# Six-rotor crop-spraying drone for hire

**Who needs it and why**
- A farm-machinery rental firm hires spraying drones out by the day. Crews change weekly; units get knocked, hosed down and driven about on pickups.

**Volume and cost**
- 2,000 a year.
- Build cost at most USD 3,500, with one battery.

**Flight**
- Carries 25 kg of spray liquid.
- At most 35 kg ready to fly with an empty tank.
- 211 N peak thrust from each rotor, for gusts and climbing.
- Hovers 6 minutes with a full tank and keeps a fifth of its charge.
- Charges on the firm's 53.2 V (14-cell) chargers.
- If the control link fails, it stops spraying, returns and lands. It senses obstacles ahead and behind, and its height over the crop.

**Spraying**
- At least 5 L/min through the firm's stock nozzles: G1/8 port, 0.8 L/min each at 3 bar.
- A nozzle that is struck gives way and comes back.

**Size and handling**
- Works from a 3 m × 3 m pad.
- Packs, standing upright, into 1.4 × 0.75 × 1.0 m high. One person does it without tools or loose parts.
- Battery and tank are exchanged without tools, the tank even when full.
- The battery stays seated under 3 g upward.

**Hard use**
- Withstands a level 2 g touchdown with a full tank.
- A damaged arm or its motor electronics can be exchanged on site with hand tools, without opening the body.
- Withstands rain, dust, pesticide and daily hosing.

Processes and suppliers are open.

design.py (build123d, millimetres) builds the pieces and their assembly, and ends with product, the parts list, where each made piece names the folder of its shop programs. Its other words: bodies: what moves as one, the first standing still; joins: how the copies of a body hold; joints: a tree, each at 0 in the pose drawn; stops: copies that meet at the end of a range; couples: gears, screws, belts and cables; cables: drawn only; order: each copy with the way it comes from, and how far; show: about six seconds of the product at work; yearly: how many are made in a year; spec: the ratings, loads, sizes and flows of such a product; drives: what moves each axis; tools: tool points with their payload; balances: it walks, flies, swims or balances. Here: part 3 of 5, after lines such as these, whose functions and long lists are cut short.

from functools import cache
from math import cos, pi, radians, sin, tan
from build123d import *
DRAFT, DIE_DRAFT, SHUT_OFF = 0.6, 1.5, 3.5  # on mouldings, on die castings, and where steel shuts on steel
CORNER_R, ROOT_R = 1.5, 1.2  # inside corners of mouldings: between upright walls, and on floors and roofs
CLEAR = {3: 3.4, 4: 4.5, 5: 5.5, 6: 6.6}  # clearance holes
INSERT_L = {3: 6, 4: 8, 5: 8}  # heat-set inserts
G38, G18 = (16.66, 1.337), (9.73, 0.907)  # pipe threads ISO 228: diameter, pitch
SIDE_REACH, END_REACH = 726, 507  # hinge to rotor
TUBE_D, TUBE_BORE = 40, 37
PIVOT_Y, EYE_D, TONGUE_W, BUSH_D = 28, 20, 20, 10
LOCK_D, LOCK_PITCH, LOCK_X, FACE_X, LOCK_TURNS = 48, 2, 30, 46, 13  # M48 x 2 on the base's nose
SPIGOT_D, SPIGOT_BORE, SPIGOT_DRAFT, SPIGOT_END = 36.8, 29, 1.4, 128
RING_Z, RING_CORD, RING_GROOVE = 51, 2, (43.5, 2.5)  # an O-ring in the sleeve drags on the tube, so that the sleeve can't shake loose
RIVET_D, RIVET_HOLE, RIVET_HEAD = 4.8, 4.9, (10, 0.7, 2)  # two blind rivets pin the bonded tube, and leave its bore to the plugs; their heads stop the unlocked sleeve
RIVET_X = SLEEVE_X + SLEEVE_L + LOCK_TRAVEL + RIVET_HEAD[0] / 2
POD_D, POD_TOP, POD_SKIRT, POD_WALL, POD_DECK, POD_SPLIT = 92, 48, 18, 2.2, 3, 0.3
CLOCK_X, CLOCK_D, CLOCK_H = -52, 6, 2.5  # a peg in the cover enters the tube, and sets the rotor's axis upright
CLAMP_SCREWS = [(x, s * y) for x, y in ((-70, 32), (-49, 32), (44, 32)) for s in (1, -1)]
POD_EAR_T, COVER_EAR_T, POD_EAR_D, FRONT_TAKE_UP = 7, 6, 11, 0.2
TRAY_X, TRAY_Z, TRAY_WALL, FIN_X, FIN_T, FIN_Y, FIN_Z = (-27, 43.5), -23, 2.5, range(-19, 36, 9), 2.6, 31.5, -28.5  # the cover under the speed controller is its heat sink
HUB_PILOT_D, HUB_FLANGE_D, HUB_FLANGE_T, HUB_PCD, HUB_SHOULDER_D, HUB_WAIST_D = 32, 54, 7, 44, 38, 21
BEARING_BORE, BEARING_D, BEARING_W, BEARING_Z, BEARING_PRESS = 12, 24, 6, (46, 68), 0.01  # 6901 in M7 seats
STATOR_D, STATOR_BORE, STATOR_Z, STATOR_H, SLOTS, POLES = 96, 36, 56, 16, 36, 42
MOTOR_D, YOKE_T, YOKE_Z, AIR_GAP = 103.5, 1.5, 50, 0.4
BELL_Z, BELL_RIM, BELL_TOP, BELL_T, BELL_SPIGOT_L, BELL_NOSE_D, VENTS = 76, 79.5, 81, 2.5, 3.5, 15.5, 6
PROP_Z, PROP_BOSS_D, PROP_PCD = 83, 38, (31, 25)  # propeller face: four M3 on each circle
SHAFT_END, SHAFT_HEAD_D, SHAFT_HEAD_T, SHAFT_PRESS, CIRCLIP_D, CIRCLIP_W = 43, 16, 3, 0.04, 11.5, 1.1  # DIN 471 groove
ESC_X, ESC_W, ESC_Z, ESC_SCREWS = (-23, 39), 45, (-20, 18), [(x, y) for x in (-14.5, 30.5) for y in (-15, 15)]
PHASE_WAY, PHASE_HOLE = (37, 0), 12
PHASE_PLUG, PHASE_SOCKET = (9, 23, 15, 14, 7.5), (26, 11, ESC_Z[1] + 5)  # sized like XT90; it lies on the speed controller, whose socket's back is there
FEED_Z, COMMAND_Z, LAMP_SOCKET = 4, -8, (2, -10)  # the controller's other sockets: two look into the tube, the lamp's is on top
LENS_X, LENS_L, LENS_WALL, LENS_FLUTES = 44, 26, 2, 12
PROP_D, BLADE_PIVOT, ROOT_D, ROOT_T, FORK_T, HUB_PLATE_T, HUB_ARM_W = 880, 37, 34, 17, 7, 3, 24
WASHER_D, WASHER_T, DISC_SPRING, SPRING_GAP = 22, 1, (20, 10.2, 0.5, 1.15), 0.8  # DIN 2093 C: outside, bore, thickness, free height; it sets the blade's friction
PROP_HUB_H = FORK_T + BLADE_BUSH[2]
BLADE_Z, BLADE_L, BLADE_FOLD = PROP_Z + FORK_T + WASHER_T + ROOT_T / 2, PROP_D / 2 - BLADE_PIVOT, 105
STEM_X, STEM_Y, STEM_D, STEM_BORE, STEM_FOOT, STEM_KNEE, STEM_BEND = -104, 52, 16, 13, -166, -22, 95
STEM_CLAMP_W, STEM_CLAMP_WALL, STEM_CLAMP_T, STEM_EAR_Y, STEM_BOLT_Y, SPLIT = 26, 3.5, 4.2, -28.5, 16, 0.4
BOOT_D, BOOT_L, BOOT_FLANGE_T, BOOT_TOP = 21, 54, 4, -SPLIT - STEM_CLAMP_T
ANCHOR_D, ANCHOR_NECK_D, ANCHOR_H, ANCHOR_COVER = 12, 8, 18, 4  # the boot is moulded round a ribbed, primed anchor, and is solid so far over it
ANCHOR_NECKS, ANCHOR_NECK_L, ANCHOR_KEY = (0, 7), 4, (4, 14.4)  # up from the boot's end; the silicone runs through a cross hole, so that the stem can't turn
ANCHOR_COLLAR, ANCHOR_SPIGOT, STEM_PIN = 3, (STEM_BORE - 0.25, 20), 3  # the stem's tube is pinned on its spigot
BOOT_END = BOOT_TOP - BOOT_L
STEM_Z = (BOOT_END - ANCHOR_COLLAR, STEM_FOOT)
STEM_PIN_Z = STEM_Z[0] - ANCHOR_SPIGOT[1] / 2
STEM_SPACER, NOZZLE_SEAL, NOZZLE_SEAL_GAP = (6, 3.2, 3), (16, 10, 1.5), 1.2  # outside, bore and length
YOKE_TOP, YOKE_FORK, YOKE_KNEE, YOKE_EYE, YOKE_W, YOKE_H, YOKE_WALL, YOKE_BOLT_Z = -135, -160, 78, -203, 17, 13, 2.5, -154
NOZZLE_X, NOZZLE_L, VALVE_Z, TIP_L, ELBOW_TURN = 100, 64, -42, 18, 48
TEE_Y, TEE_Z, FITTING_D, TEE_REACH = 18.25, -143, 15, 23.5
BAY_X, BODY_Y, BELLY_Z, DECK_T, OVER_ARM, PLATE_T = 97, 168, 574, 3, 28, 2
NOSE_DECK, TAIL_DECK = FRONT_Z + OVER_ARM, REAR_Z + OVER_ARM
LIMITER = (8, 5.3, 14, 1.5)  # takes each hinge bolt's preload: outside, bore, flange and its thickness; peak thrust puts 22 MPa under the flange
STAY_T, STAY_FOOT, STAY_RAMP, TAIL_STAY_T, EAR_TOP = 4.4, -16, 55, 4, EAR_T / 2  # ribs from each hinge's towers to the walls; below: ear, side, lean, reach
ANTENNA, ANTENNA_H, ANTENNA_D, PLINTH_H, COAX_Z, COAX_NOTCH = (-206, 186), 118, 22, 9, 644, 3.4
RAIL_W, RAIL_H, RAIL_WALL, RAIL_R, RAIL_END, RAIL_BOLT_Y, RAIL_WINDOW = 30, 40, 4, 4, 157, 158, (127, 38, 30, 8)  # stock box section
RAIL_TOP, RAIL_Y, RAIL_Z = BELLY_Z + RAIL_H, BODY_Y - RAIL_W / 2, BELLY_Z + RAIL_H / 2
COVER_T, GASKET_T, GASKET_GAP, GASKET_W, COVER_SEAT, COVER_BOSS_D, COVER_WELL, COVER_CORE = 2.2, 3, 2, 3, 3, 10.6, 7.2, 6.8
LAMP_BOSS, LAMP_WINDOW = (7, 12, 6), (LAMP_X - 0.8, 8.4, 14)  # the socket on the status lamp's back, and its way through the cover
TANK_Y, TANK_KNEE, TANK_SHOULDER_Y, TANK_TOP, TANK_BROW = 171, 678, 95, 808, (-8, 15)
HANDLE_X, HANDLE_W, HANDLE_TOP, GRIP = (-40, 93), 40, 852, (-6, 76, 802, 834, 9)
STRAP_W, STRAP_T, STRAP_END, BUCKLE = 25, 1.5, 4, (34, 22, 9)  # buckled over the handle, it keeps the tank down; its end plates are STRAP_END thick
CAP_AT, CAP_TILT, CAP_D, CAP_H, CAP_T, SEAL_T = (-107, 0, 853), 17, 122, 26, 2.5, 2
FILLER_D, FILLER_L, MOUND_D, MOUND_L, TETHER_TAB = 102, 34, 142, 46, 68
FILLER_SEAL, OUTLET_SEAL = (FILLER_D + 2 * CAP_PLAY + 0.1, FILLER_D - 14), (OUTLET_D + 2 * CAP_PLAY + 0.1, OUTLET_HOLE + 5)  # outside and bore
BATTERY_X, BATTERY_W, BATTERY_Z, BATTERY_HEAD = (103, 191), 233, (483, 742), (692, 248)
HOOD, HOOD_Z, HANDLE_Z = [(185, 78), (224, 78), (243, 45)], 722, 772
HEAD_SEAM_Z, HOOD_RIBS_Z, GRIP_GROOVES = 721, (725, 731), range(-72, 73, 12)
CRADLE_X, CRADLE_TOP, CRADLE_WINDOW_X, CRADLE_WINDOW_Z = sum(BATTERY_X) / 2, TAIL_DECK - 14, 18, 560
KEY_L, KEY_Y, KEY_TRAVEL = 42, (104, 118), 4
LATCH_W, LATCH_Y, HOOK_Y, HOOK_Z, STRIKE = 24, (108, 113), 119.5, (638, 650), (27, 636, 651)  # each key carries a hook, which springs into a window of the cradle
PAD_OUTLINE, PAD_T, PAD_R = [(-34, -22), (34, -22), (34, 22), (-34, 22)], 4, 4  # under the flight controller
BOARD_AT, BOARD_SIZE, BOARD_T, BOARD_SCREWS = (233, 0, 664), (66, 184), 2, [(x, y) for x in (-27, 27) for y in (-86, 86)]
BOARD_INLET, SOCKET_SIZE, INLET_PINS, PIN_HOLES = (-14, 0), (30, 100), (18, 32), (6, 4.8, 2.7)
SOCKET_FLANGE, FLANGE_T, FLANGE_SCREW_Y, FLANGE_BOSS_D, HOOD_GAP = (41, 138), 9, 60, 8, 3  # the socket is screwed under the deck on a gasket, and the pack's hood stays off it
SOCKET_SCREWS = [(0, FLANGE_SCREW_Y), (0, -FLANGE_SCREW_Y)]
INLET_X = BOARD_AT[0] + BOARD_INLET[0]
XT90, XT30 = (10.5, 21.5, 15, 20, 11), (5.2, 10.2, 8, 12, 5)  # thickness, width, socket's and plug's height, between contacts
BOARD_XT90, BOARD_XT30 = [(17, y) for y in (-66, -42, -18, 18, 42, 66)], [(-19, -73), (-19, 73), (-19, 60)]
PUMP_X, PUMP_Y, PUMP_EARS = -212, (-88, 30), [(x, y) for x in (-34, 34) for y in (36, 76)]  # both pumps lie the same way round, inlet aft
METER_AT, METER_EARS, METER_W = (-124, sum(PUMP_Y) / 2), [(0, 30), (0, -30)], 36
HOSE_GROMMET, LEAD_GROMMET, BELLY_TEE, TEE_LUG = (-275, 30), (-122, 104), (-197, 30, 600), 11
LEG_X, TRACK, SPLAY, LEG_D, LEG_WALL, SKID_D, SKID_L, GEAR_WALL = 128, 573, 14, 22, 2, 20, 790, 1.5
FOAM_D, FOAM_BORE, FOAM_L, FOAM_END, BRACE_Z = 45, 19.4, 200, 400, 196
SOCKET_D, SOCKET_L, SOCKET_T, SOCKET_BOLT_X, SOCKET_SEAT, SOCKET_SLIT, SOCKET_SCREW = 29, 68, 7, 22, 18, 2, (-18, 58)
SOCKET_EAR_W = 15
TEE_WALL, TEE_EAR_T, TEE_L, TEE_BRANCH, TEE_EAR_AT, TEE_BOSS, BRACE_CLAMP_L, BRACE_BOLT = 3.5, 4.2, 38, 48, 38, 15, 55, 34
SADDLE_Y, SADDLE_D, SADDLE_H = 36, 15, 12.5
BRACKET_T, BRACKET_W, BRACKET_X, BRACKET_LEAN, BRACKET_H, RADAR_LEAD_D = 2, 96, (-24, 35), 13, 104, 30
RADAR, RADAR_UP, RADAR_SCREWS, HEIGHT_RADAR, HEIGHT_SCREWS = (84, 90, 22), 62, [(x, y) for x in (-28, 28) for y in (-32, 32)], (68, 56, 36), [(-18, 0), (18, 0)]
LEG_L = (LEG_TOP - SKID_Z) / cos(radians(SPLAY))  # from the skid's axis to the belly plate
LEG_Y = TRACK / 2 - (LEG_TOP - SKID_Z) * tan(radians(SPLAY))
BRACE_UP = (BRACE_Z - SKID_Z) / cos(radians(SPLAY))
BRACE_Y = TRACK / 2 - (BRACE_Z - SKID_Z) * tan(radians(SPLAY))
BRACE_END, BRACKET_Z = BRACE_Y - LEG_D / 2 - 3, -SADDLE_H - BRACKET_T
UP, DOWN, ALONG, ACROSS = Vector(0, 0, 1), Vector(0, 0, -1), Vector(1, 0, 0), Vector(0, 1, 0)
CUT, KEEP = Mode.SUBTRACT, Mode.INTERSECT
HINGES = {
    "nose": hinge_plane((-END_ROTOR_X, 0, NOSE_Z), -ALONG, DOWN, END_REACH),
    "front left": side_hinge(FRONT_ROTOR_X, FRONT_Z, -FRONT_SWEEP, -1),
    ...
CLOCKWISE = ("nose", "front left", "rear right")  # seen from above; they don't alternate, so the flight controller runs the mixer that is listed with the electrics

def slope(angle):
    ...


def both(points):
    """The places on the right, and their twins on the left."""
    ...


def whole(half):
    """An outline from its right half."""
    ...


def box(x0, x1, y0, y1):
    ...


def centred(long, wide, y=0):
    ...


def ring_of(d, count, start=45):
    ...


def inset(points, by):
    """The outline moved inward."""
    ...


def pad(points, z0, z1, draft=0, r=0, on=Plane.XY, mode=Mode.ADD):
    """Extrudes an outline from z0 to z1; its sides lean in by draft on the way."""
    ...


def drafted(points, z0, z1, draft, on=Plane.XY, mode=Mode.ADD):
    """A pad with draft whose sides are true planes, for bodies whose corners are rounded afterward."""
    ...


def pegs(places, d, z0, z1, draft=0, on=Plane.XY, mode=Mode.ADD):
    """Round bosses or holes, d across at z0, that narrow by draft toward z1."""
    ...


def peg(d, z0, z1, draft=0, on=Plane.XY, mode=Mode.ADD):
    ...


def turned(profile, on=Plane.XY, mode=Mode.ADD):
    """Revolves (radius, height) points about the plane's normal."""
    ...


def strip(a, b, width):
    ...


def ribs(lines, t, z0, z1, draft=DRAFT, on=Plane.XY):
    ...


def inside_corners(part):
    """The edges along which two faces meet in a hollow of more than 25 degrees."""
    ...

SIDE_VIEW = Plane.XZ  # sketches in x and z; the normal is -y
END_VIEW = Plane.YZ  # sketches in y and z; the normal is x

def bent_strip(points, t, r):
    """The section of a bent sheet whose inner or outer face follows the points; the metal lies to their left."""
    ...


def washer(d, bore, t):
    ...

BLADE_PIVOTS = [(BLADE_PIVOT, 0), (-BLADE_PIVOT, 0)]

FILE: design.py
def anchor_outline():
    """As (radius, z), from the top: the head and a rib, the collar, the spigot."""
    r, neck, top, (d, long) = ANCHOR_D / 2, ANCHOR_NECK_D / 2, BOOT_END + ANCHOR_H, ANCHOR_SPIGOT
    high, low = (BOOT_END + z for z in reversed(ANCHOR_NECKS))
    return [(r - 1.6, top), (r - 0.8, top - 0.8), (r, high + ANCHOR_NECK_L), (neck, high + ANCHOR_NECK_L), (neck, high), (r, high), (r, low + ANCHOR_NECK_L), (neck, low + ANCHOR_NECK_L), (neck, low),
            (STEM_D / 2, low), (STEM_D / 2, STEM_Z[0]), (d / 2, STEM_Z[0]), (d / 2, STEM_Z[0] - long + 0.8), (d / 2 - 0.8, STEM_Z[0] - long)]


def anchor_blank():
    outline = anchor_outline()
    with BuildPart() as blank:
        turned([(0, outline[0][1]), *outline, (0, outline[-1][1])])
    return blank.part


@cache
def make_stem_anchor():
    with BuildPart() as anchor:
        add(anchor_blank())
        for d, z in ((ANCHOR_KEY[0], BOOT_END + ANCHOR_KEY[1]), (STEM_PIN, STEM_PIN_Z)):
            pegs([(0, z)], d, -STEM_D, STEM_D, on=SIDE_VIEW, mode=CUT)
    return anchor.part


@cache
def make_stem_root():
    """Silicone, moulded round the anchor; above that it is hollow, and gives way when the stem is knocked."""
    with BuildPart() as root:
        with BuildSketch(Plane.XY.offset(BOOT_TOP)):
            SlotOverall(2 * STEM_BOLT_Y + 13, BOOT_D + 1, rotation=90)
        extrude(amount=-BOOT_FLANGE_T)
        peg(BOOT_D - 1.2, BOOT_TOP, BOOT_END, 0.4)
        add(make_stem_anchor(), mode=CUT)
        peg(STEM_BORE + 1, BOOT_END + ANCHOR_H + ANCHOR_COVER, BOOT_TOP, -1, mode=CUT)
        pegs([(0, s * STEM_BOLT_Y) for s in (1, -1)], STEM_SPACER[0] + 0.1, 0, BOOT_TOP - BOOT_FLANGE_T, mode=CUT)
    return root.part


@cache
def make_stem_tube():
    with BuildPart() as stem:
        peg(STEM_D, *STEM_Z)
        peg(STEM_BORE, *STEM_Z, mode=CUT)
        pegs([(0, STEM_PIN_Z)], STEM_PIN, -STEM_D, STEM_D, on=SIDE_VIEW, mode=CUT)
        pegs([(0, YOKE_BOLT_Z)], CLEAR[3], -STEM_D, STEM_D, on=SIDE_VIEW, mode=CUT)
    return stem.part


def yoke_line(drop, end):
    """The yoke's back in x and z, lowered by drop."""
    half = [(0, YOKE_FORK - drop), (YOKE_KNEE, YOKE_EYE - drop), (end, YOKE_EYE - drop)]
    return [(-x, z) for x, z in reversed(half[1:])] + half


def under_yoke(drop):
    with BuildPart() as below:
        pad(yoke_line(drop, 170) + [(170, -300), (-170, -300)], -70, 70, on=SIDE_VIEW)
    return below.part

def yoke_pockets():
    foot = YOKE_EYE - YOKE_H
    with BuildPart() as pockets:
        for s in (1, -1):
            for x0, x1 in ((11.5, 36), (38, 62), (64, 89.5)):
                drafted(box(s * x0, s * x1, YOKE_WALL - YOKE_W / 2, YOKE_W / 2 - YOKE_WALL), YOKE_FORK, foot, -0.5)
        add(under_yoke(3), mode=KEEP)
        fillet(pockets.edges().filter_by_position(Axis.Z, foot + 1, YOKE_FORK), ROOT_R)
        pegs([(NOZZLE_X, 0), (-NOZZLE_X, 0)], 16.5, YOKE_EYE - 3, foot - 1, -DRAFT)
    return pockets.part


def yoke_moulding():
    end, foot, d = NOZZLE_X + YOKE_W / 2 + 2, YOKE_EYE - YOKE_H, STEM_D + 2 * YOKE_WALL
    with BuildPart() as yoke:
        drafted(box(-NOZZLE_X, NOZZLE_X, -YOKE_W / 2, YOKE_W / 2), YOKE_FORK, foot, -0.5)
        pegs([(NOZZLE_X, 0), (-NOZZLE_X, 0)], 2 * (end - NOZZLE_X), YOKE_EYE, foot, -1.5)
        add(under_yoke(0), mode=KEEP)
        peg(d - 0.6, YOKE_TOP, YOKE_FORK - YOKE_H - 8, -1.2, on=Plane.XY.rotated((0, 0, 90)))
        add(under_yoke(YOKE_H - 0.5), mode=CUT)
        peg(STEM_D, STEM_Z[1] - 2.5, foot, -DRAFT, mode=CUT)
        fillet([edge for edge in inside_corners(yoke.part) if abs((edge @ 0.5).X) < d and edge.length > 5], ROOT_R)
        add(yoke_pockets(), mode=CUT)
        peg(STEM_D + 0.1, STEM_Z[1], YOKE_TOP, -0.5, mode=CUT)
        pegs([(NOZZLE_X, 0), (-NOZZLE_X, 0)], 10, YOKE_EYE + 1, foot, mode=CUT)
    return yoke.part


@cache
def make_nozzle_yoke():
    with BuildPart() as yoke:
        add(yoke_moulding())
        pegs([(0, YOKE_BOLT_Z)], CLEAR[3], -STEM_D, STEM_D, on=SIDE_VIEW, mode=CUT)
    return yoke.part


# ---- Landing gear

LEG_AXIS = Plane((0, 0, 0), x_dir=ALONG, z_dir=(0, sin(radians(SPLAY)), -cos(radians(SPLAY))))  # down the leg; its y points inboard
SOCKET_BOLTS = [(s * SOCKET_BOLT_X, RAIL_BOLT_Y - LEG_Y) for s in (1, -1)]


def leg_socket(machined=True):
    """A slit clamp under the belly plate, z = 0; +y is outboard."""
    y, z = -SOCKET_SCREW[0], SOCKET_SCREW[1]
    with BuildPart() as flange:
        pad(box(-SOCKET_BOLT_X - 9, SOCKET_BOLT_X + 9, -18, 27), -8, 14, 1, r=6, on=LEG_AXIS)
        pad(box(-50, 50, -50, 50), 0, -SOCKET_T, mode=KEEP)
    with BuildPart() as socket:
        peg(SOCKET_D, SOCKET_L, -8, -1, on=LEG_AXIS)
        pad(box(-SOCKET_EAR_W / 2, SOCKET_EAR_W / 2, 8, y + 5.5), SOCKET_L, -8, -0.5, on=LEG_AXIS)
        split(bisect_by=Plane.XY.offset(-1), keep=Keep.BOTTOM)
        add(flange.part)
        peg(LEG_D - 2.4, 6, SOCKET_L + 1, -DRAFT, on=LEG_AXIS, mode=CUT)
        pad(box(-SOCKET_SLIT / 2, SOCKET_SLIT / 2, 0, y + 12), 1, SOCKET_L + 1, -0.5, on=LEG_AXIS, mode=CUT)
        if machined:
            turned([(0, SOCKET_SEAT - LEG_D / 2 / slope(59)), (LEG_D / 2, SOCKET_SEAT), (LEG_D / 2, SOCKET_L + 1), (0, SOCKET_L + 1)], LEG_AXIS, CUT)
            pegs(SOCKET_BOLTS, 5, 0, -SOCKET_T, mode=CUT)
            screw = Plane(LEG_AXIS.from_local_coords((0, y, z)), z_dir=ALONG)
            peg(CLEAR[4], 0, SOCKET_EAR_W, on=screw, mode=CUT)
            peg(4, 0, -SOCKET_EAR_W, on=screw, mode=CUT)
    return socket.part


@cache
def make_leg_socket():
    return leg_socket()


def tube(d, wall, z0, z1, holes=()):
    """Along z, with cross holes along x."""
    with BuildPart() as length:
        peg(d, z0, z1)
        peg(d - 2 * wall, z0, z1, mode=CUT)
        if holes:
            pegs([(0, z) for z in holes], CLEAR[3], -d, d, on=END_VIEW, mode=CUT)
    return length.part


@cache
def make_leg():
    return tube(LEG_D, LEG_WALL, SKID_D / 2, LEG_L - SOCKET_SEAT, [BRACE_UP])


@cache
def make_skid():
    return tube(SKID_D, LEG_WALL, -SKID_L / 2, SKID_L / 2, [-LEG_X, LEG_X])


@cache
def make_brace():
    with BuildPart() as brace:
        add(tube(SKID_D, GEAR_WALL, -BRACE_END, BRACE_END, [BRACE_BOLT - BRACE_Y, BRACE_Y - BRACE_BOLT]))
        pegs(SADDLES, CLEAR[3], -SKID_D, SKID_D, on=SIDE_VIEW, mode=CUT)
    return brace.part


@cache
def make_skid_foam():
    return washer(FOAM_D, FOAM_BORE, FOAM_L)


def branch_plane(angle):
    return Plane((0, 0, 0), x_dir=UP, z_dir=(cos(radians(angle)), sin(radians(angle)), 0))


def branch_point(angle, along, across=0):
    return tuple(branch_plane(angle).from_local_coords((0, across, along)))[:2]


TEE_EARS = [branch_point(90, TEE_EAR_AT, s * (LEG_D / 2 + TEE_WALL + 3.4)) for s in (1, -1)]


def tee_seats(run_d, branch_d, angle):
    with BuildPart() as tubes:
        peg(run_d, -100, 100, on=END_VIEW)
        peg(branch_d, 0 if branch_d < run_d else 4, 100, on=branch_plane(angle))
    return tubes.part


def tee_half(run_d, run_l, branch_d, angle, bolts, ears=()):
    """Half of a split tee: the run lies along x, and the branch leaves it at angle. Bolts pass through the tubes; screws in the ears clamp the branch."""
    branch, r = branch_plane(angle), run_d / 2 + TEE_WALL
    with BuildPart() as run:
        peg(2 * r, -run_l, run_l, on=END_VIEW)
        pad(box(-run_l / 2, run_l / 2, -30, 30), SPLIT, 20, 1, mode=KEEP)
    with BuildPart() as half:
        peg(branch_d + 2 * TEE_WALL - 0.2, 0, TEE_BRANCH + 2, on=branch)
        pad(strip((0, 0), branch_point(angle, TEE_BRANCH), 40), SPLIT, 20, 1, mode=KEEP)
        add(run.part)
        if ears:
            (x, y), _ = ears
            pad(box(-abs(x) - 4.5, abs(x) + 4.5, y - 6, y + 6), SPLIT, SPLIT + TEE_EAR_T, 1, r=4)
        pegs(bolts, 8, SKID_D / 2, TEE_BOSS, 3)
        add(tee_seats(run_d, branch_d, angle), mode=CUT)
        pegs([*bolts, *ears], CLEAR[3], 0, TEE_BOSS, mode=CUT)
    return half.part


def brace_bolts(angle):
    return [(0, 0), branch_point(angle, BRACE_BOLT)]


@cache
def make_skid_tee():
    return tee_half(SKID_D, TEE_L, LEG_D, 90, [(0, 0)], TEE_EARS)


@cache
def make_brace_clamp_a():
    return tee_half(LEG_D, BRACE_CLAMP_L, SKID_D, 90 - SPLAY, brace_bolts(90 - SPLAY))


@cache
def make_brace_clamp_b():
    return tee_half(LEG_D, BRACE_CLAMP_L, SKID_D, 90 + SPLAY, brace_bolts(90 + SPLAY))


@cache
def make_radar_saddle():
    """A washer that sits on a brace, which lies along y."""
    with BuildPart() as saddle:
        peg(SADDLE_D, SADDLE_H, 0, 2)
        peg(SKID_D, -SADDLE_D, SADDLE_D, on=SIDE_VIEW, mode=CUT)
        pad(box(-SADDLE_D, SADDLE_D, -SADDLE_D, SADDLE_D), 0, 7.8, mode=CUT)
        peg(CLEAR[3], 0, SADDLE_H, mode=CUT)
    return saddle.part


SADDLES = both([(0, SADDLE_Y)])
BRACKET_HOLES = SADDLES + HEIGHT_SCREWS


def radar_plane():
    """The bracket's leaning face, at the radar's middle: x up the face, z outward."""
    up = Vector(-sin(radians(BRACKET_LEAN)), 0, cos(radians(BRACKET_LEAN)))
    return Plane(Vector(BRACKET_X[1], 0, BRACKET_Z) + up * RADAR_UP, x_dir=up, z_dir=(up.Z, 0, -up.X))


@cache
def make_radar_bracket():
    """Under a brace that lies along y; +x is away from the tank."""
    top = radar_plane().from_local_coords((BRACKET_H - RADAR_UP, 0, 0))
    with BuildPart() as bracket:
        extrude(SIDE_VIEW * bent_strip([(BRACKET_X[0], BRACKET_Z), (BRACKET_X[1], BRACKET_Z), (top.X, top.Z)], BRACKET_T, BRACKET_T), BRACKET_W / 2, both=True)
        pegs(BRACKET_HOLES, CLEAR[3], BRACKET_Z, BRACKET_Z + BRACKET_T, mode=CUT)
        pegs(RADAR_SCREWS, CLEAR[3], 1, -BRACKET_T - 1, on=radar_plane(), mode=CUT)
        peg(RADAR_LEAD_D, 1, -BRACKET_T - 1, on=radar_plane(), mode=CUT)  # for the radar's lead
    return bracket.part


@cache
def make_damping_pad():
    with BuildPart() as foam:
        pad(PAD_OUTLINE, 0, PAD_T, r=PAD_R)
    return foam.part


@cache
def make_distribution_board():
    with BuildPart() as board:
        pad(box(-BOARD_SIZE[0] / 2, BOARD_SIZE[0] / 2, -BOARD_SIZE[1] / 2, BOARD_SIZE[1] / 2), 0, BOARD_T, r=3)
        pegs(BOARD_SCREWS, 3.2, 0, BOARD_T, mode=CUT)
        pegs(both([(BOARD_INLET[0], y) for y in INLET_PINS]), PIN_HOLES[0], 0, BOARD_T, mode=CUT)
        for places, size, d in ((BOARD_XT90, XT90, PIN_HOLES[1]), (BOARD_XT30, XT30, PIN_HOLES[2])):
            pegs([(x, y + s * size[4] / 2) for x, y in places for s in (1, -1)], d, 0, BOARD_T, mode=CUT)
    return board.part


# ---- Bought parts

def hexagon(across, z0, z1, mode=Mode.ADD):
    pad(ring_of(across / cos(pi / 6), 6, 0), z0, z1, mode=mode)


@cache
def cap_screw(m, length):
    """ISO 4762."""
    r, key = {3: (2.75, 2.5), 4: (3.5, 3), 5: (4.25, 4), 6: (5, 5)}[m]
    with BuildPart() as screw:
        turned([(0, -length), (m * 0.4, -length), (m / 2, m / 10 - length), (m / 2, 0), (r, 0), (r, m * 0.9), (r * 0.9, m), (0, m)])
        hexagon(key, m * 0.45, m, CUT)
    return screw.part


@cache
def button_screw(m, length):
    """ISO 7380."""
    r, high, key = {3: (2.85, 1.65, 2), 4: (3.8, 2.2, 2.5), 5: (4.75, 2.75, 3), 6: (5.25, 3.3, 4)}[m]
    with BuildPart() as screw:
        turned([(0, -length), (m * 0.4, -length), (m / 2, m / 10 - length), (m / 2, 0), (r, 0), (r, high * 0.15), (r * 0.88, high * 0.5), (key * 0.65, high), (0, high)])
        hexagon(key, high * 0.35, high, CUT)
    return screw.part


@cache
def lock_nut(m):
    """ISO 7040."""
    across, body, high = {3: (5.5, 2.4, 4), 5: (8, 4.7, 6.2), 6: (10, 5.2, 7)}[m]
    with BuildPart() as nut:
        hexagon(across, 0, body)
        peg(across * 0.94, body, high, 14)
        peg(m, 0, high, mode=CUT)
    return nut.part


@cache
def plain_washer(d, bore, t):
    return washer(d, bore, t)


@cache
def heat_insert(m):
    with BuildPart() as insert:
        peg(m + 1, 0, -INSERT_L[m])
        peg(m, 0, -INSERT_L[m], mode=CUT)
    return insert.part


@cache
def rivet_nut(deep):
    """Its last 4.5 are threaded."""
    with BuildPart() as nut:
        turned([(2.1, 1), (4.5, 1), (4.5, 0), (2.95, 0), (2.95, -deep), (2, -deep), (2, 4.5 - deep), (2.1, 4.5 - deep)])
    return nut.part


@cache
def grommet(hole, bore, t, d):
    with BuildPart() as rubber:
        turned([(bore / 2, 2), (d / 2, 2), (d / 2, 0), (hole / 2, 0), (hole / 2, -t), (hole / 2 + 0.9, -t), (hole / 2 - 0.5, -t - 2), (bore / 2, -t - 2)])
    return rubber.part


@cache
def make_blind_rivet():
    """As set through tube and spigot; its head lies on z = 0."""
    (head, rim, crown), r = RIVET_HEAD, RIVET_D / 2
    back = SPIGOT_BORE / 2 + (RIVET_X - FACE_X) * slope(SPIGOT_DRAFT) - TUBE_D / 2 - 0.1
    with BuildPart() as rivet:
        turned([(0, crown), (1.5, crown), (3.2, crown - 0.4), (head / 2, rim), (head / 2, 0), (r, 0), (r, back), (3.2, back - 0.8), (3.5, back - 2), (2.6, back - RIVET_D), (1.5, back - RIVET_D - 1), (0, back - RIVET_D - 1)])
    return rivet.part


@cache
def make_stem_pin():
    """ISO 8752, as it sits in its hole."""
    r, end = STEM_PIN / 2, STEM_D / 2
    with BuildPart() as pin:
        turned([(r - 0.6, end), (r - 0.3, end), (r, end - 0.6), (r, 0.6 - end), (r - 0.3, -end), (r - 0.6, -end)])
        pad(box(-0.2, 0.2, -STEM_PIN, 0), end, -end, mode=CUT)
    return pin.part


@cache
def make_limiter():
    """Its flange lies on z = 0."""
    d, bore, flange, t = LIMITER
    with BuildPart() as limiter:
        turned([(bore / 2, t), (flange / 2, t), (flange / 2, 0), (d / 2, 0), (d / 2, EAR_TOP - OVER_ARM), (bore / 2, EAR_TOP - OVER_ARM)])
    return limiter.part


@cache
def make_sleeve_ring():
    with BuildPart() as ring:
        Torus((TUBE_D + RING_CORD) / 2, RING_CORD / 2)
    return ring.part


@cache
def disc_spring(d, bore, t, high):
    """Unloaded, on its outer edge."""
    with BuildPart() as disc:
        turned([(d / 2, 0), (d / 2, t), (bore / 2, high), (bore / 2, high - t)])
    return disc.part


@cache
def make_pivot_bush():
    return washer(BUSH_D, 6.04, TONGUE_W)


@cache
def make_bearing_inner():
    return washer(15.8, BEARING_BORE, BEARING_W)


@cache
def make_bearing_outer():
    r, w = BEARING_D / 2, BEARING_W
    with BuildPart() as ring:
        turned([(7.95, 0.3), (10.3, 0.3), (10.3, 0), (r, 0), (r, w), (10.3, w), (10.3, w - 0.3), (7.95, w - 0.3)])
    return ring.part


@cache
def make_circlip():
    """DIN 471, 12 x 1."""
    with BuildPart() as clip:
        pegs([(0, 0.3)], CIRCLIP_D + 3, 0, 1)
        pad(box(-5, 5, -8.4, -4), 0, 1, r=1.2)
        peg(CIRCLIP_D, 0, 1, mode=CUT)
        pad(box(-1.65, 1.65, -10, 0), 0, 1, mode=CUT)
        pegs([(3.3, -6.8), (-3.3, -6.8)], 1.7, 0, 1, mode=CUT)
    return clip.part


COIL_R, COIL_OVER = (33, 46), 3


@cache
def make_stator():
    with BuildPart() as stator:
        with BuildSketch(Plane.XY.offset(STATOR_Z)):
            Circle(STATOR_D / 2)
            Circle(STATOR_BORE / 2, mode=CUT)
            with PolarLocations((COIL_R[0] + STATOR_D / 2) / 2 + 0.5, SLOTS, 180 / SLOTS):
                Rectangle(STATOR_D / 2 - COIL_R[0] + 1, 0.9, mode=CUT)
            with PolarLocations(25, 8):
                Circle(4.5, mode=CUT)
        extrude(amount=STATOR_H)
        with BuildSketch(Plane.XY.offset(STATOR_Z - COIL_OVER)):
            with PolarLocations(sum(COIL_R) / 2, SLOTS):
                Rectangle(COIL_R[1] - COIL_R[0] - 0.4, 4.6)
        extrude(amount=STATOR_H + 2 * COIL_OVER)
    return stator.part


@cache
def make_magnet_ring():
    back, face = MOTOR_D / 2 - YOKE_T, STATOR_D / 2 + AIR_GAP
    with BuildPart() as ring:
        peg(MOTOR_D, YOKE_Z, BELL_Z)
        peg(2 * back, YOKE_Z, BELL_Z, mode=CUT)
        with BuildSketch(Plane.XY.offset(STATOR_Z)):
            with PolarLocations((face + back + 0.2) / 2, POLES):
                Rectangle(back + 0.2 - face, 6)
        extrude(amount=STATOR_H)
    return ring.part


def controller_sockets():
    """The frames of the plugs for supply, phases, command and lamp."""
    return (Plane((ESC_X[0] + XT90[2], 0, FEED_Z), x_dir=UP, z_dir=ALONG), Plane(PHASE_SOCKET, x_dir=UP, z_dir=ALONG),
            Plane((ESC_X[0] + SIGNAL_DEEP, 0, COMMAND_Z), x_dir=UP, z_dir=-ALONG), Plane((*LAMP_SOCKET, ESC_Z[1] - SIGNAL_DEEP), x_dir=ACROSS, z_dir=UP))


@cache
def make_motor_controller():
    """Its power stage lies on its aluminium base. It has no leads, but four keyed sockets."""
    feed, phases, command, lamp = controller_sockets()
    thick, wide, long, *_ = PHASE_PLUG
    with BuildPart() as unit:
        pad(box(*ESC_X, -ESC_W / 2, ESC_W / 2), *ESC_Z, r=4)
        pad(box(ESC_Z[1] - PHASE_SOCKET[2], thick / 2, -wide / 2, wide / 2), 0, -long, on=phases)
        for size, on in ((XT90, feed), (PHASE_PLUG, phases)):
            pad(keyed_outline(size, 0.9), -size[2] * 0.4, -size[2], on=on, mode=CUT)
        for on in (command, lamp):
            signal_socket(on)
        pegs(ESC_SCREWS, 3, ESC_Z[0], ESC_Z[0] + 7, mode=CUT)
    return unit.part


@cache
def make_thermal_pad():
    with BuildPart() as sheet:
        pad(box(*ESC_X, -ESC_W / 2, ESC_W / 2), TRAY_Z + TRAY_WALL, ESC_Z[0], r=4)
        pegs(ESC_SCREWS, CLEAR[4], TRAY_Z, ESC_Z[0], mode=CUT)
    return sheet.part


@cache
def make_lamp_module():
    with BuildPart() as lamp:
        peg(TUBE_D - 2 * LENS_WALL - 0.2, 0, 2)
        for x, y in ring_of(18, 4):
            pad(box(x - 2.5, x + 2.5, y - 2.5, y + 2.5), 2, 3.6)
    return lamp.part


@cache
def make_nozzle():
    """Hangs from z = 0, with a G1/8 port on top; the anti-drip valve points along x."""
    valve = Plane((0, 0, VALVE_Z), z_dir=ALONG)
    with BuildPart() as body:
        turned([(0, 0), (7.8, 0), (7.8, -14), (10, -15), (10, -22), (8.5, -23), (8.5, -54), (11.5, -55), (11.5, -NOZZLE_L), (7, -NOZZLE_L), (7, -NOZZLE_L - 6), (0, -NOZZLE_L - 6)])
        turned([(0, 0), (10, 0), (10, 15), (14.5, 16), (14.5, 29), (11, 34), (0, 34)], valve)
        add(ribs(zip(ring_of(26, 8), ring_of(31.5, 8)), 2.5, 17, 28, 0, valve))
        peg(G18[0], 0, -8, mode=CUT)
        peg(5, 0, -NOZZLE_L - 6, mode=CUT)
    return body.part


@cache
def make_nozzle_tip():
    """A flat-fan tip in its winged bayonet cap."""
    with BuildPart() as tip:
        turned([(7.05, 0), (11.5, 0), (11.5, -11), (6, -13), (5, -TIP_L), (0.6, -TIP_L), (2.5, -6), (7.05, -6)])
        for s in (1, -1):
            pad(box(-1.8, 1.8, s * 10, s * 17), 0, -11, r=1)
    return tip.part


@cache
def push_in_elbow(hose):
    """The hexagon seats on z = 0; the hose goes in from +x."""
    (thread, _), long, across, hexagon_h, d, high, reach, deep, bore = {8: (G18, 11, 13, 5, 15, 15, 23.5, 18.5, 5.6), 12: (G38, 8, 20, 6, 21, 18, 30, 23, 8.4)}[hose]
    port = Plane((0, 0, high), z_dir=ALONG)
    with BuildPart() as elbow:
        hexagon(across, 0, hexagon_h)
        peg(thread, 0, -long)
        turned([(0, hexagon_h), (d / 2 - 1, hexagon_h), (d / 2 - 1, high + d / 2 - 2), (d / 2 - 3, high + d / 2 + 0.5), (0, high + d / 2 + 0.5)])
        turned([(0, 0), (d / 2 - 1.5, 0), (d / 2, 8), (d / 2, reach - 2.5), (hose / 2 + 1, reach - 2.5), (hose / 2 + 1, reach - 1.4), (hose / 2 + 2, reach - 1.4), (hose / 2 + 2, reach), (0, reach)], port)
        peg(bore, -long, high + 1, mode=CUT)
        turned([(0, 0), (bore / 2 - 0.2, 0), (bore / 2 - 0.2, reach - deep), (hose / 2 + 0.1, reach - deep), (hose / 2 + 0.1, reach), (0, reach)], port, CUT)
    return elbow.part


@cache
def make_hose_tee():
    """Push-in, for 8 mm hose: the run along x, the branch along +y, and a lug for one screw."""
    r, ports = FITTING_D / 2, [Plane((0, 0, 0), z_dir=way) for way in (ALONG, -ALONG, ACROSS)]
    with BuildPart() as tee:
        pad(box(-6, 6, -TEE_LUG - 4, 6), -r, r, r=2)
        for port in ports:
            turned([(0, 5), (r - 1.5, 5), (r - 0.2, 9), (r - 0.2, TEE_REACH - 2.5), (5, TEE_REACH - 2.5), (5, TEE_REACH - 1.4), (6, TEE_REACH - 1.4), (6, TEE_REACH), (0, TEE_REACH)], port)
        for port, bore in zip(ports, (2.8, 2.8, 2.6)):
            turned([(0, 0), (bore, 0), (bore, 7), (4.1, 7), (4.1, TEE_REACH), (0, TEE_REACH)], port, CUT)
        pegs([(0, -TEE_LUG)], CLEAR[3], -r, r, mode=CUT)
    return tee.part


def push_in_port(floor, mouth, on, hose=8):
    peg(FITTING_D + hose - 8, floor, mouth, on=on)
    peg(hose + 0.2, floor, mouth, on=on, mode=CUT)


PUMP_PORT, PUMP_MOTOR = -28, (58, 54, -66)


@cache
def make_pump():
    """Hangs from z = 0: the valve head at the origin with its inlet toward +x and its outlet toward -x, the crank case along +y."""
    at, d, low = PUMP_MOTOR
    ports = Plane((0, 0, PUMP_PORT), z_dir=ALONG)
    with BuildPart() as pump:
        pad(box(-23, 23, -22, 22), -2, -46, r=7)
        pad(box(-26, 26, 20, 88), 0, -42, r=9)
        pegs([(0, at)], d, -42, low, 3)
        for x, y in PUMP_EARS:
            pad(box(x / 2, x + 6 * x / abs(x), y - 6, y + 6), 0, -8, r=4)
        pegs([(0, -17), (18, -2), (-18, -2), (18, 14), (-18, 14)], 6, -46, -48, 20)
        for s in (1, -1):
            push_in_port(s * 20, s * 33, ports)
        peg(6, -20, 20, on=ports, mode=CUT)
        pegs(PUMP_EARS, CLEAR[4], 0, -8, mode=CUT)
    return pump.part


METER_INLET = -38


@cache
def make_flow_meter():
    """Hangs from z = 0; the inlet points down, and an outlet for each pump sideways."""
    outlets = Plane((0, 0, PUMP_PORT), z_dir=ACROSS)
    with BuildPart() as meter:
        pad(centred(30, METER_W), 0, METER_INLET, r=6)
        pad(centred(14, 2 * METER_EARS[0][1] + 14), 0, -8, r=5)
        push_in_port(METER_INLET, METER_INLET - 20, Plane.XY, 12)
        for s in (1, -1):
            push_in_port(s * 10, s * 24, outlets)
        peg(6, -10, 10, on=outlets, mode=CUT)
        peg(8, PUMP_PORT, METER_INLET, mode=CUT)
        pegs(METER_EARS, CLEAR[4], 0, -8, mode=CUT)
    return meter.part


VALVE_L, VALVE_BORE, VALVE_MALE, VALVE_DEEP, VALVE_AF, VALVE_BALL, VALVE_STEM, VALVE_NECK, VALVE_H, VALVE_REACH = 43, 8, 9, 9.5, 21, 11.2, 5, 16.7, 27, 24  # mini ball valve G3/8


@cache
def make_tank_valve():
    """Along x about its ball, the male end toward -x."""
    end, corners = VALVE_L / 2, ring_of(VALVE_AF / cos(pi / 6), 6, 0)
    with BuildPart() as body:
        turned([(0, -end), (G38[0] / 2 - 1, -end), (G38[0] / 2, 1 - end), (G38[0] / 2, VALVE_MALE - end), (VALVE_AF / 2 - 0.5, VALVE_MALE - end), (VALVE_AF / 2 - 0.5, end), (0, end)], END_VIEW)
        pad(corners, VALVE_MALE - end, VALVE_MALE - end + 5, on=END_VIEW)
        pad(corners, end - VALVE_DEEP - 2, end, on=END_VIEW)
        peg(VALVE_STEM + 5, 0, VALVE_NECK)
        peg(VALVE_BORE, -end, end, on=END_VIEW, mode=CUT)
        peg(G38[0], end - VALVE_DEEP, end, on=END_VIEW, mode=CUT)
        Sphere(VALVE_BALL / 2 + 0.15, mode=CUT)
        peg(VALVE_STEM + 0.2, 0, VALVE_H, mode=CUT)
    return body.part


@cache
def make_valve_handle():
    """With its stem and ball, open."""
    with BuildPart() as handle:
        Sphere(VALVE_BALL / 2)
        peg(VALVE_STEM, 0, VALVE_NECK + 1)
        peg(VALVE_BORE, -VALVE_BALL, VALVE_BALL, on=END_VIEW, mode=CUT)
        with BuildSketch(Plane.XY.offset(VALVE_NECK + 0.3)):
            Circle(VALVE_STEM / 2 + 2.5)
            SlotOverall(VALVE_REACH, 5.5)
        extrude(amount=VALVE_H - VALVE_NECK - 0.3)
    return handle.part


@cache
def make_strainer():
    rim = OUTLET_SEAL[1] / 2 + 0.4  # tight in the seal
    with BuildPart() as basket:
        turned([(rim, 0), (rim, 1.5), (11.5, 1.5), (10.5, 44), (0, 44), (0, 43), (9.5, 43), (10.5, 0)])
        for turn in (ALONG, ACROSS):
            pad(box(-3, 3, 7, 38), -15, 15, on=Plane((0, 0, 0), x_dir=UP.cross(turn), z_dir=turn), mode=CUT)
    return basket.part


@cache
def make_cap_vent():
    with BuildPart() as vent:
        turned([(1.5, 9), (10, 9), (13, 6), (13, 0), (6, 0), (6, -CAP_T), (7, -CAP_T), (5, -CAP_T - 4), (1.5, -CAP_T - 4)])
        pad(whole([(-5, 11), (-TETHER_TAB, 6)]), 2.2, 4.8, r=2)  # the tether's flat end, which swivels with the vent
    return vent.part


@cache
def make_tank_strap():
    """The right half of the strap, from its half of the buckle on the tank's handle to its end plate on the rail."""
    out, (wide, long, high) = BODY_Y + 1 + STRAP_END, BUCKLE
    run = [(0, HANDLE_TOP), (HANDLE_W / 2 + 0.5, HANDLE_TOP), (TANK_SHOULDER_Y + 1, TANK_TOP), (out - STRAP_T, TANK_KNEE + 1), (out - STRAP_T, RAIL_Z - 9)]
    with BuildPart() as strap:
        extrude(END_VIEW * bent_strip(run, STRAP_T, 3), STRAP_W / 2, both=True)
        pad(box(-STRAP_W / 2, STRAP_W / 2, RAIL_Z - 9, RAIL_Z + 9), -BODY_Y - 1, -out, on=SIDE_VIEW)
        pad(box(-wide / 2, wide / 2, 0, long), HANDLE_TOP, HANDLE_TOP + high)
        w = wide / 2  # both halves are alike: each has a barbed prong, and a pocket whose ledge catches the other's; pressed in at the sides, they let go
        pad([(-w + 8, -1), (-w + 1.5, -1), (-w + 1.5, 7.9), (-w - 1, 7.9), (-w - 1, 13.5), (-w + 8, 13.5)], HANDLE_TOP + 2.8, HANDLE_TOP + 6.7, mode=CUT)
        pad([(w - 6, 1), (w - 6, -13), (w - 2.5, -13), (w - 0.5, -10), (w - 0.5, -8), (w - 1.7, -8), (w - 1.7, 1)], HANDLE_TOP + 3, HANDLE_TOP + 6.5)
        pegs([(0, RAIL_Z)], CLEAR[4], -BODY_Y, -out - 1, on=SIDE_VIEW, mode=CUT)
    return strap.part


@cache
def make_antenna():
    """Stands on its plinth at z = 0, with an M5 stud."""
    r, top = ANTENNA_D / 2, ANTENNA_H - PLINTH_H
    with BuildPart() as mast:
        turned([(0, -7), (2.5, -7), (2.5, 0), (7, 0), (7, 0.5 - PLINTH_H), (r + 4, 0.5 - PLINTH_H), (r + 4, 2), (r - 1, 8), (r - 1, 30), (r + 2.5, 33), (r + 2.5, 58), (r, 62), (r, top - 3), (r - 3, top), (0, top)])
    return mast.part


@cache
def make_radar():
    """Its back is z = 0, and x points up."""
    high, wide, deep = RADAR
    with BuildPart() as radar:
        pad(box(-high / 2, high / 2, -wide / 2, wide / 2), 0, deep / 2, r=14)
        pad(box(-high / 2, high / 2, -wide / 2, wide / 2), deep / 2, deep, 35, r=14)
        pegs(RADAR_SCREWS, 3, 0, 8, mode=CUT)
    return radar.part


@cache
def make_height_radar():
    long, wide, deep = HEIGHT_RADAR
    with BuildPart() as radar:
        pad(box(-long / 2, long / 2, -wide / 2, wide / 2), 0, 8 - deep, r=8)
        pad(box(-long / 2, long / 2, -wide / 2, wide / 2), 8 - deep, -deep, 25, r=8)
        pegs(HEIGHT_SCREWS, 3, 0, -8, mode=CUT)
    return radar.part


@cache
def module(long, wide, high):
    """A cased board with a recess for its sockets."""
    with BuildPart() as case:
        pad(box(-long / 2, long / 2, -wide / 2, wide / 2), 0, high, 3, r=4)
        pad(box(8 - long / 2, long / 2 - 8, -4, 4), high - 0.8, high, r=2, mode=CUT)
    return case.part


@cache
def make_status_lamp():
    with BuildPart() as lamp:
        pad(box(-12, 12, -30, 30), 0, 3, 25, r=4)
        pad(box(-7, 7, -25, 25), 2.2, 3, r=2, mode=CUT)  # the lens lies in a bezel
        pad(centred(*LAMP_BOSS[:2]), 0, -LAMP_BOSS[2])
        signal_socket(Plane((0, 0, SIGNAL_DEEP - LAMP_BOSS[2]), x_dir=ALONG, z_dir=DOWN))
    return lamp.part


def keyed_outline(size, less=0):
    t, w = size[0] / 2, size[1] / 2
    return inset([(-t, -w), (t, -w), (t, w - t / 2), (t / 2, w), (-t / 2, w), (-t, w - t / 2)], less)


SIGNAL_PLUG, SIGNAL_DEEP = (4, 9, 13), 5  # thickness, width and height, and how far it goes in
SIGNAL_SOCKETS = both([(16 - 6 * k, 11) for k in range(7)]) + [(-28, 0)]


def signal_socket(on):
    """A keyed recess whose floor is the plane."""
    pad(keyed_outline(SIGNAL_PLUG, 0.02), 0, SIGNAL_DEEP, on=on, mode=CUT)


@cache
def make_flight_controller():
    """A keyed socket on top takes each lead."""
    long, wide, high = FLIGHT_CONTROLLER
    with BuildPart() as case:
        pad(centred(long, wide), 0, high, 3, r=4)
        for x, y in SIGNAL_SOCKETS:
            signal_socket(Plane((x, y, high - SIGNAL_DEEP)))
    return case.part


@cache
def make_signal_plug():
    with BuildPart() as plug:
        pad(keyed_outline(SIGNAL_PLUG), 0, SIGNAL_PLUG[2])
    return plug.part


def plus_side(y):
    """Plus is at an XT socket's flat end, and that end points outboard."""
    return 1 if y > 0 else -1


@cache
def power_socket(size):
    """Hangs under the board from z = 0."""
    with BuildPart() as socket:
        pad(keyed_outline(size), 0, -size[2])
        pad(keyed_outline(size, 0.9), -size[2] * 0.4, -size[2], mode=CUT)
    return socket.part


@cache
def power_plug(size):
    with BuildPart() as plug:
        pad(keyed_outline(size), -size[2], -size[2] - size[3])
        pad(keyed_outline(size, 0.88), -size[2] * 0.4, -size[2])  # its nose is a push fit in the socket
    return plug.part


TAB_Y, TAB_T, TAB_W, CONTACT = sum(INLET_PINS) / 2, 4, 22, (8, 24)  # the aircraft's two blades and their feet
ENABLE_W, ENABLE_SHORT = 5, 8  # a shorter blade between them, linked to minus within the socket
SHROUD_T, SHROUD_WALL, SHROUD_L, SHROUD_PLAY = 16, 3.5, 26, 0.8  # each of the pack's contacts lies in a shroud, which enters a well of its own
JAW_T, JAW_BACK, BLADE_FLOAT = 8, 6, 0.8  # the forks float in their shrouds, and lie so far behind the mouths
POLES_AT = [(TAB_Y, TAB_W), (-TAB_Y, TAB_W), (0, ENABLE_W)]
SOCKET_H, WELL_FLOOR, SOCKET_SEAT_Z = (z - BOARD_AT[2] for z in (HOOD_Z - HOOD_GAP, HOOD_Z - SHROUD_L - 2, TAIL_DECK - DECK_T))
BLADE_TOP = SOCKET_H - 3


def contact_block(y=0):
    """The housing is moulded round it, and holds it by its thicker middle."""
    with BuildPart() as block:
        pad(inset(centred(*CONTACT, y), 1), 0, 4)
        pad(centred(*CONTACT, y), 4, WELL_FLOOR - 3)
        pad(centred(TAB_T, TAB_W, y), WELL_FLOOR - 3, BLADE_TOP - 2)
        pad(centred(TAB_T, TAB_W, y), BLADE_TOP - 2, BLADE_TOP, 25)
    return block.part


@cache
def make_enable_blade():
    top = BLADE_TOP - ENABLE_SHORT
    with BuildPart() as blade:
        pad(centred(CONTACT[0], ENABLE_W), WELL_FLOOR - 6, WELL_FLOOR - 3)
        pad(centred(TAB_T, ENABLE_W), WELL_FLOOR - 3, top - 2)
        pad(centred(TAB_T, ENABLE_W), top - 2, top, 25)
    return blade.part


def shroud_outline(y, wide):
    return centred(SHROUD_T, wide + 2 * SHROUD_WALL, y)


@cache
def make_battery_socket():
    """Stands on the board at z = 0; two bosses on its flange bear on the deck, and set the gasket's squeeze."""
    deck = SOCKET_SEAT_Z
    with BuildPart() as socket:
        pad(centred(*SOCKET_SIZE), 0, SOCKET_H, r=3)
        pad(centred(*SOCKET_FLANGE), deck - GASKET_GAP - FLANGE_T, deck - GASKET_GAP, r=4)
        pegs(SOCKET_SCREWS, FLANGE_BOSS_D, deck - GASKET_GAP, deck)
        pegs(SOCKET_SCREWS, 4, deck - FLANGE_T, deck, mode=CUT)
        add([contact_block(TAB_Y), contact_block(-TAB_Y), make_enable_blade()], mode=CUT)
        for y, wide in POLES_AT:
            pad(inset(shroud_outline(y, wide), -SHROUD_PLAY), WELL_FLOOR, SOCKET_H, mode=CUT)
            pad(box(0, SOCKET_SIZE[0], y - 1.5, y + 1.5), WELL_FLOOR, WELL_FLOOR + 3, mode=CUT)  # drains the well
    return socket.part


@cache
def make_socket_gasket():
    with BuildPart() as gasket:
        pad(centred(*SOCKET_FLANGE), 0, GASKET_T, r=4)
        pad(centred(*SOCKET_SIZE), 0, GASKET_T, r=3, mode=CUT)
        pegs(SOCKET_SCREWS, FLANGE_BOSS_D, 0, GASKET_T, mode=CUT)
    return gasket.part

@cache
def make_battery_contact():
    """A blade in its well, with two pins through the board."""
    with BuildPart() as blade:
        add(contact_block())
        pegs([(0, y - TAB_Y) for y in INLET_PINS], PIN_HOLES[0] - 0.2, 0, -BOARD_T - 1.5)
    return blade.part


@cache
def pack_fork(wide):
    """Hangs from the hood's underside, z = 0."""
    with BuildPart() as fork:
        pad(centred(JAW_T, wide), 0, JAW_BACK - SHROUD_L)
        pad(centred(TAB_T, wide), -HOOD_GAP - 1, -SHROUD_L, mode=CUT)
    return fork.part


@cache
def make_battery():
    (x0, x1), (low, top), (neck, wide), w = BATTERY_X, BATTERY_Z, BATTERY_HEAD, BATTERY_W / 2
    hood = Plane((INLET_X, 0, HOOD_Z))
    with BuildPart() as pack:
        pad(box(x0, x1, -w, w), low, neck, r=6)
        pad(box(x0, x1, -wide / 2, wide / 2), neck, HEAD_SEAM_Z - 1, r=8)
        pad(inset(box(x0, x1, -wide / 2, wide / 2), 0.8), HEAD_SEAM_Z - 1, HEAD_SEAM_Z, r=7.2)
        pad(box(x0, x1, -wide / 2, wide / 2), HEAD_SEAM_Z, top, r=8)
        pad(box(x0 + 1, x1 - 1, -99, 99), top, top + 5, 30, r=7)
        pad(whole(HOOD), HOOD_Z, top - 6)
        pad(whole(HOOD), top - 6, top - 0.5, 40)
        for z in HOOD_RIBS_Z:
            pad(box(HOOD[0][0], HOOD[1][0] - 2, -HOOD[0][1] - 1.2, HOOD[0][1] + 1.2), z, z + 2.5)
        for y, blade in POLES_AT:
            pad(shroud_outline(y, blade), 0, 2 - SHROUD_L, on=hood)
            pad(shroud_outline(y, blade), 2 - SHROUD_L, -SHROUD_L, 40, on=hood)
            pad(centred(JAW_T, blade, y), 0, JAW_BACK - SHROUD_L, on=hood, mode=CUT)
            pad(inset(centred(TAB_T, blade, y), -BLADE_FLOAT), -HOOD_GAP - 1, -SHROUD_L, on=hood, mode=CUT)
        for s in (1, -1):
            way = [(LATCH_Y[0] - KEY_TRAVEL, top), (LATCH_Y[0] - KEY_TRAVEL, HOOK_Z[0] - 0.2), (w, HOOK_Z[0] - 0.2), (w, HOOK_Z[1] + 0.2), (LATCH_Y[1], HOOK_Z[1] + 0.2), (LATCH_Y[1], top)]
            pad([(s * y, z) for y, z in way], CRADLE_X - LATCH_W / 2 - 0.2, CRADLE_X + LATCH_W / 2 + 0.2, on=END_VIEW, mode=CUT)  # the latch's way
    return pack.part


@cache
def make_battery_latch():
    """The right release key with its hook, about the pack's middle; a spring in the pack pushes it outward."""
    (inner, outer), (low, high), top = LATCH_Y, HOOK_Z, BATTERY_Z[1] + 0.2
    with BuildPart() as latch:
        pad([(inner, top), (inner, low), (HOOK_Y - KEY_TRAVEL, low), (HOOK_Y, high - 2), (HOOK_Y, high), (outer, high), (outer, top)], -LATCH_W / 2, LATCH_W / 2, on=END_VIEW)
        pad(box(-KEY_L / 2, KEY_L / 2, *KEY_Y), top, top + 6, r=2)
    return latch.part


@cache
def make_battery_handle():
    foot = BATTERY_Z[1] + 5
    with BuildPart() as handle:
        pad(whole([(foot, 95), (HANDLE_Z - 4, 95), (HANDLE_Z, 88)]), -11, 11, r=2, on=Plane((CRADLE_X, 0, 0), x_dir=UP, z_dir=-ALONG))
        pad(box(-74, 74, foot - 10, HANDLE_Z - 9), CRADLE_X - 12, CRADLE_X + 12, r=6, on=END_VIEW, mode=CUT)
        for s in (1, -1):
            pad(box(CRADLE_X - 4, CRADLE_X + 4, s * 92, s * 99), foot, foot + 1.5)
        for y in GRIP_GROOVES:
            pad(box(CRADLE_X - 12, CRADLE_X + 12, y - 1.5, y + 1.5), HANDLE_Z - 1, HANDLE_Z, mode=CUT)
    return handle.part


@cache
def make_battery_display():
    with BuildPart() as display:
        pad(box(-11, 11, -33, 33), 0, 1.5, r=2)
    return display.part


# ---- Where each copy stands, what it moves with, and when it goes in

AT, BODIES, ORDER, JOINS, JOINTS, STOPS, COUPLES, DRIVES, CABLES = {}, {"frame": []}, [], [], [], [], [], [], []
OVER = Rot(180, 0, 0)


def xyz(v):
    return [round(c, 3) for c in Vector(v)]


def point(place, *local):
    return (place * Pos(*local)).position


def way(place, v):
    return point(place, Vector(v)) - place.position


def fit(steps, piece, places, come=None, travel=40, body="frame"):
    """Places copies of a piece as one step; come is the side that they come from, in each copy's own frame."""
    names = []
    for place in places if isinstance(places, list) else [places]:
        AT.setdefault(piece, []).append(place)
        names.append(f"{piece}-{len(AT[piece])}")
        BODIES.setdefault(body, []).append(names[-1])
    if steps is not None:
        steps.append({"put": list(names)} | ({"from": xyz(way(place, come)), "travel": travel} if come else {}))
    return names if isinstance(places, list) else names[0]


def group(steps, name, inner, come, travel):
    ORDER.append({"group": name, "steps": inner})
    steps.append({"put": [f"@{name}"], "from": xyz(come), "travel": travel})


def at(places, z, base=Location(), turn=Location()):
    return [base * Pos(x, y, z) * turn for x, y in places]


def join(kind, a, *others):
    JOINS.extend([a, b, kind] for b in others)


def joint(name, kind, on, moves, place, axis, **more):
    JOINTS.append({"name": name, "type": kind, "on": on, "moves": moves, "at": xyz(place), "axis": xyz(axis), **more})


def bolted(steps, screw, places, grip, body="frame"):
    """M3 screws with lock nuts."""
    for place in places:
        fit(steps, screw, place, UP, grip + 15, body)
        fit(steps, "Lock nut M3", place * Pos(0, 0, -grip) * OVER, UP, 12, body)


def rail_face(x, side):
    """On a rail's outer face, at half its height: x up, z outboard."""
    return Plane((x, side * BODY_Y, RAIL_Z), x_dir=UP, z_dir=ACROSS * side).location


def reach(arm):
    return SIDE_REACH if " " in arm else END_REACH


def upright(arm):
    """The arm's frame at its hinge, z up."""
    return Plane(HINGES[arm].origin, x_dir=HINGES[arm].x_dir, z_dir=UP).location


def pod(arm):
    return upright(arm) * Pos(reach(arm), 0, 0)


def stem(arm):
    """At the stem's clamp: y away from the fold, z up."""
    return pod(arm) * Pos(STEM_X, 0, 0) * Rot(0, 0, 180 * (HINGES[arm].z_dir.Z > 0))


def power_unit(steps, arm):
    """The controller is plugged to the arm's leads and slid onto the tube's end. The mount is held over it, a little inboard, while motor and lamp are plugged in, and comes down last."""
    p, still, turning, rotor, motor, mount, lamp, sink = pod(arm), f"{arm} arm", f"{arm} rotor", [], [], [], [], []
    bell = fit(rotor, "Bell", p, body=turning)
    shaft = fit(rotor, "Motor shaft", p, UP, 50, turning)
    magnets = fit(rotor, "Magnet ring", p, DOWN, 40, turning)  # then balanced to UNBALANCE in two planes, with epoxy putty between the fan ribs and under the magnets
    hub = fit(motor, "Stator hub", p, body=still)
    stator = fit(motor, "Stator", p, UP, 30, still)
    for z, side in zip(reversed(BEARING_Z), (UP, DOWN)):
        outer = fit(motor, "Bearing outer ring", p * Pos(0, 0, z), side, 15, still)
        motor[-1]["put"].append(inner := fit(None, "Bearing inner ring", p * Pos(0, 0, z), body=turning))
        join("press", hub, outer)
        join("press", shaft, inner)
        if side == UP:
            group(motor, turning, rotor, UP, 45)  # an anvil backs the upper bearing's inner ring through the empty lower seat; the lower bearing is then pressed by both rings at once
    circlip = fit(motor, "Circlip", p * Pos(0, 0, BEARING_Z[0] - 1), DOWN, 10, turning)
    housing = fit(mount, "Motor mount", p, body=still)
    join("snap", housing, fit(mount, "Motor grommet", p * Pos(*PHASE_WAY, POD_TOP), UP, 15, still))
    group(mount, f"{arm} motor", motor, UP, 30)
    fit(mount, "Button screw M4x10", at(ring_of(HUB_PCD, 4), POD_TOP - POD_DECK, p, OVER), UP, 60, still)
    lens = fit(lamp, "Lamp lens", p * Pos(LENS_X, 0, 0) * Rot(0, 90, 0), body=still)
    join("glue", lens, fit(lamp, "Lamp module", AT["Lamp lens"][-1], DOWN, 15, still))
    group(mount, f"{arm} lamp", lamp, DOWN, 40)
    cover = fit(sink, "Mount cover", p, body=still)
    fit(sink, "Thermal pad", p, UP, 30, still)
    controller = fit(sink, "Motor controller", p, UP, 30, still)
    fit(sink, "Button screw M3x8", at(ESC_SCREWS, TRAY_Z, p, OVER), UP, 20, still)
    feed, phases, command, light = (p * on.location for on in controller_sockets())
    join("press", controller, fit(sink, "Arm plug", feed, DOWN, 20, still), fit(sink, "Signal plug", command, UP, 15, still))
    ORDER.append({"group": f"{arm} controller", "steps": sink})
    steps.append({"put": [f"@{arm} controller"], "path": [xyz(DOWN * (CLOCK_H + 1)), xyz(way(p, ALONG) * 60)]})
    join("press", controller, fit(steps, "Phase plug", phases, DOWN, 15, still), fit(steps, "Signal plug", light, UP, 15, still))
    group(steps, f"{arm} power unit", mount, UP, 70)
    fit(steps, "Cap screw M4x14", at(CLAMP_SCREWS, -POD_SPLIT - COVER_EAR_T, p, OVER), UP, 25, still)
    join("press", bell, shaft)
    join("glue", bell, magnets)
    join("glue", hub, stator)
    join("snap", shaft, circlip)
    join("glue", lens, housing)  # bedded in silicone, with play in its seat
    joint(turning, "hinge", still, turning, point(p, 0, 0, STATOR_Z), DOWN if arm in CLOCKWISE else UP)
    DRIVES.append({"joint": turning, "by": [stator, magnets], "rated": 4, "peak": 9, "speed": 33600, "brake": False})  # 0.09 N m/A at 45 and 100 A; 5600 rpm bare, 4500 with the propeller
    return housing, cover


def propeller(steps, arm):
    """Its blades are a matched pair. It is balanced on a mandrel in its pilot bore, by sanding the heavy blade's tip, and is changed only as a whole."""
    p, turning, parts = pod(arm) * Rot(0, 0, 90), f"{arm} rotor", []
    fit(parts, "Propeller hub", p * Pos(0, 0, PROP_Z), body=turning)
    fit(parts, "Blade bush", at(BLADE_PIVOTS, PROP_Z + FORK_T, p), UP, 20, turning)
    lower = fit(parts, "Blade washer", at(BLADE_PIVOTS, PROP_Z + FORK_T, p), UP, 20, turning)
    for k, washer_name in enumerate(lower):
        root, name = p * Rot(0, 0, 180 * k) * Pos(BLADE_PIVOT, 0, BLADE_Z), f"{arm} blade {k + 1}"
        moulding = []
        insert = fit(moulding, "Blade insert", root, body=name)
        join("overmould", fit(moulding, "CW blade" if arm in CLOCKWISE else "CCW blade", root, UP, 20, name), insert)
        group(parts, name, moulding, UP, 20)
        joint(name, "hinge", turning, name, root.position, (UP, DOWN)[k], range=[-BLADE_FOLD, BLADE_FOLD], holds_by=[washer_name, insert])
    fit(parts, "Blade washer", at(BLADE_PIVOTS, BLADE_Z + ROOT_T / 2, p), UP, 20, turning)
    fit(parts, "Disc spring", at(BLADE_PIVOTS, BLADE_Z + ROOT_T / 2 + WASHER_T, p), UP, 20, turning)
    fit(parts, "Hub plate", p * Pos(0, 0, PROP_Z + PROP_HUB_H), UP, 20, turning)
    fit(parts, "Button screw M6x30", at(BLADE_PIVOTS, PROP_Z + PROP_HUB_H + HUB_PLATE_T, p), UP, 30, turning)
    group(steps, f"{arm} propeller", parts, UP, 30)
    fit(steps, "Cap screw M3x35", at(ring_of(PROP_PCD[0], 4), PROP_Z + PROP_HUB_H + HUB_PLATE_T, p), UP, 35, turning)


def elbow_place(arm, s):
    return stem(arm) * Pos(s * NOZZLE_X, STEM_Y, YOKE_EYE) * Rot(0, 0, 90 + s * (90 - ELBOW_TURN))
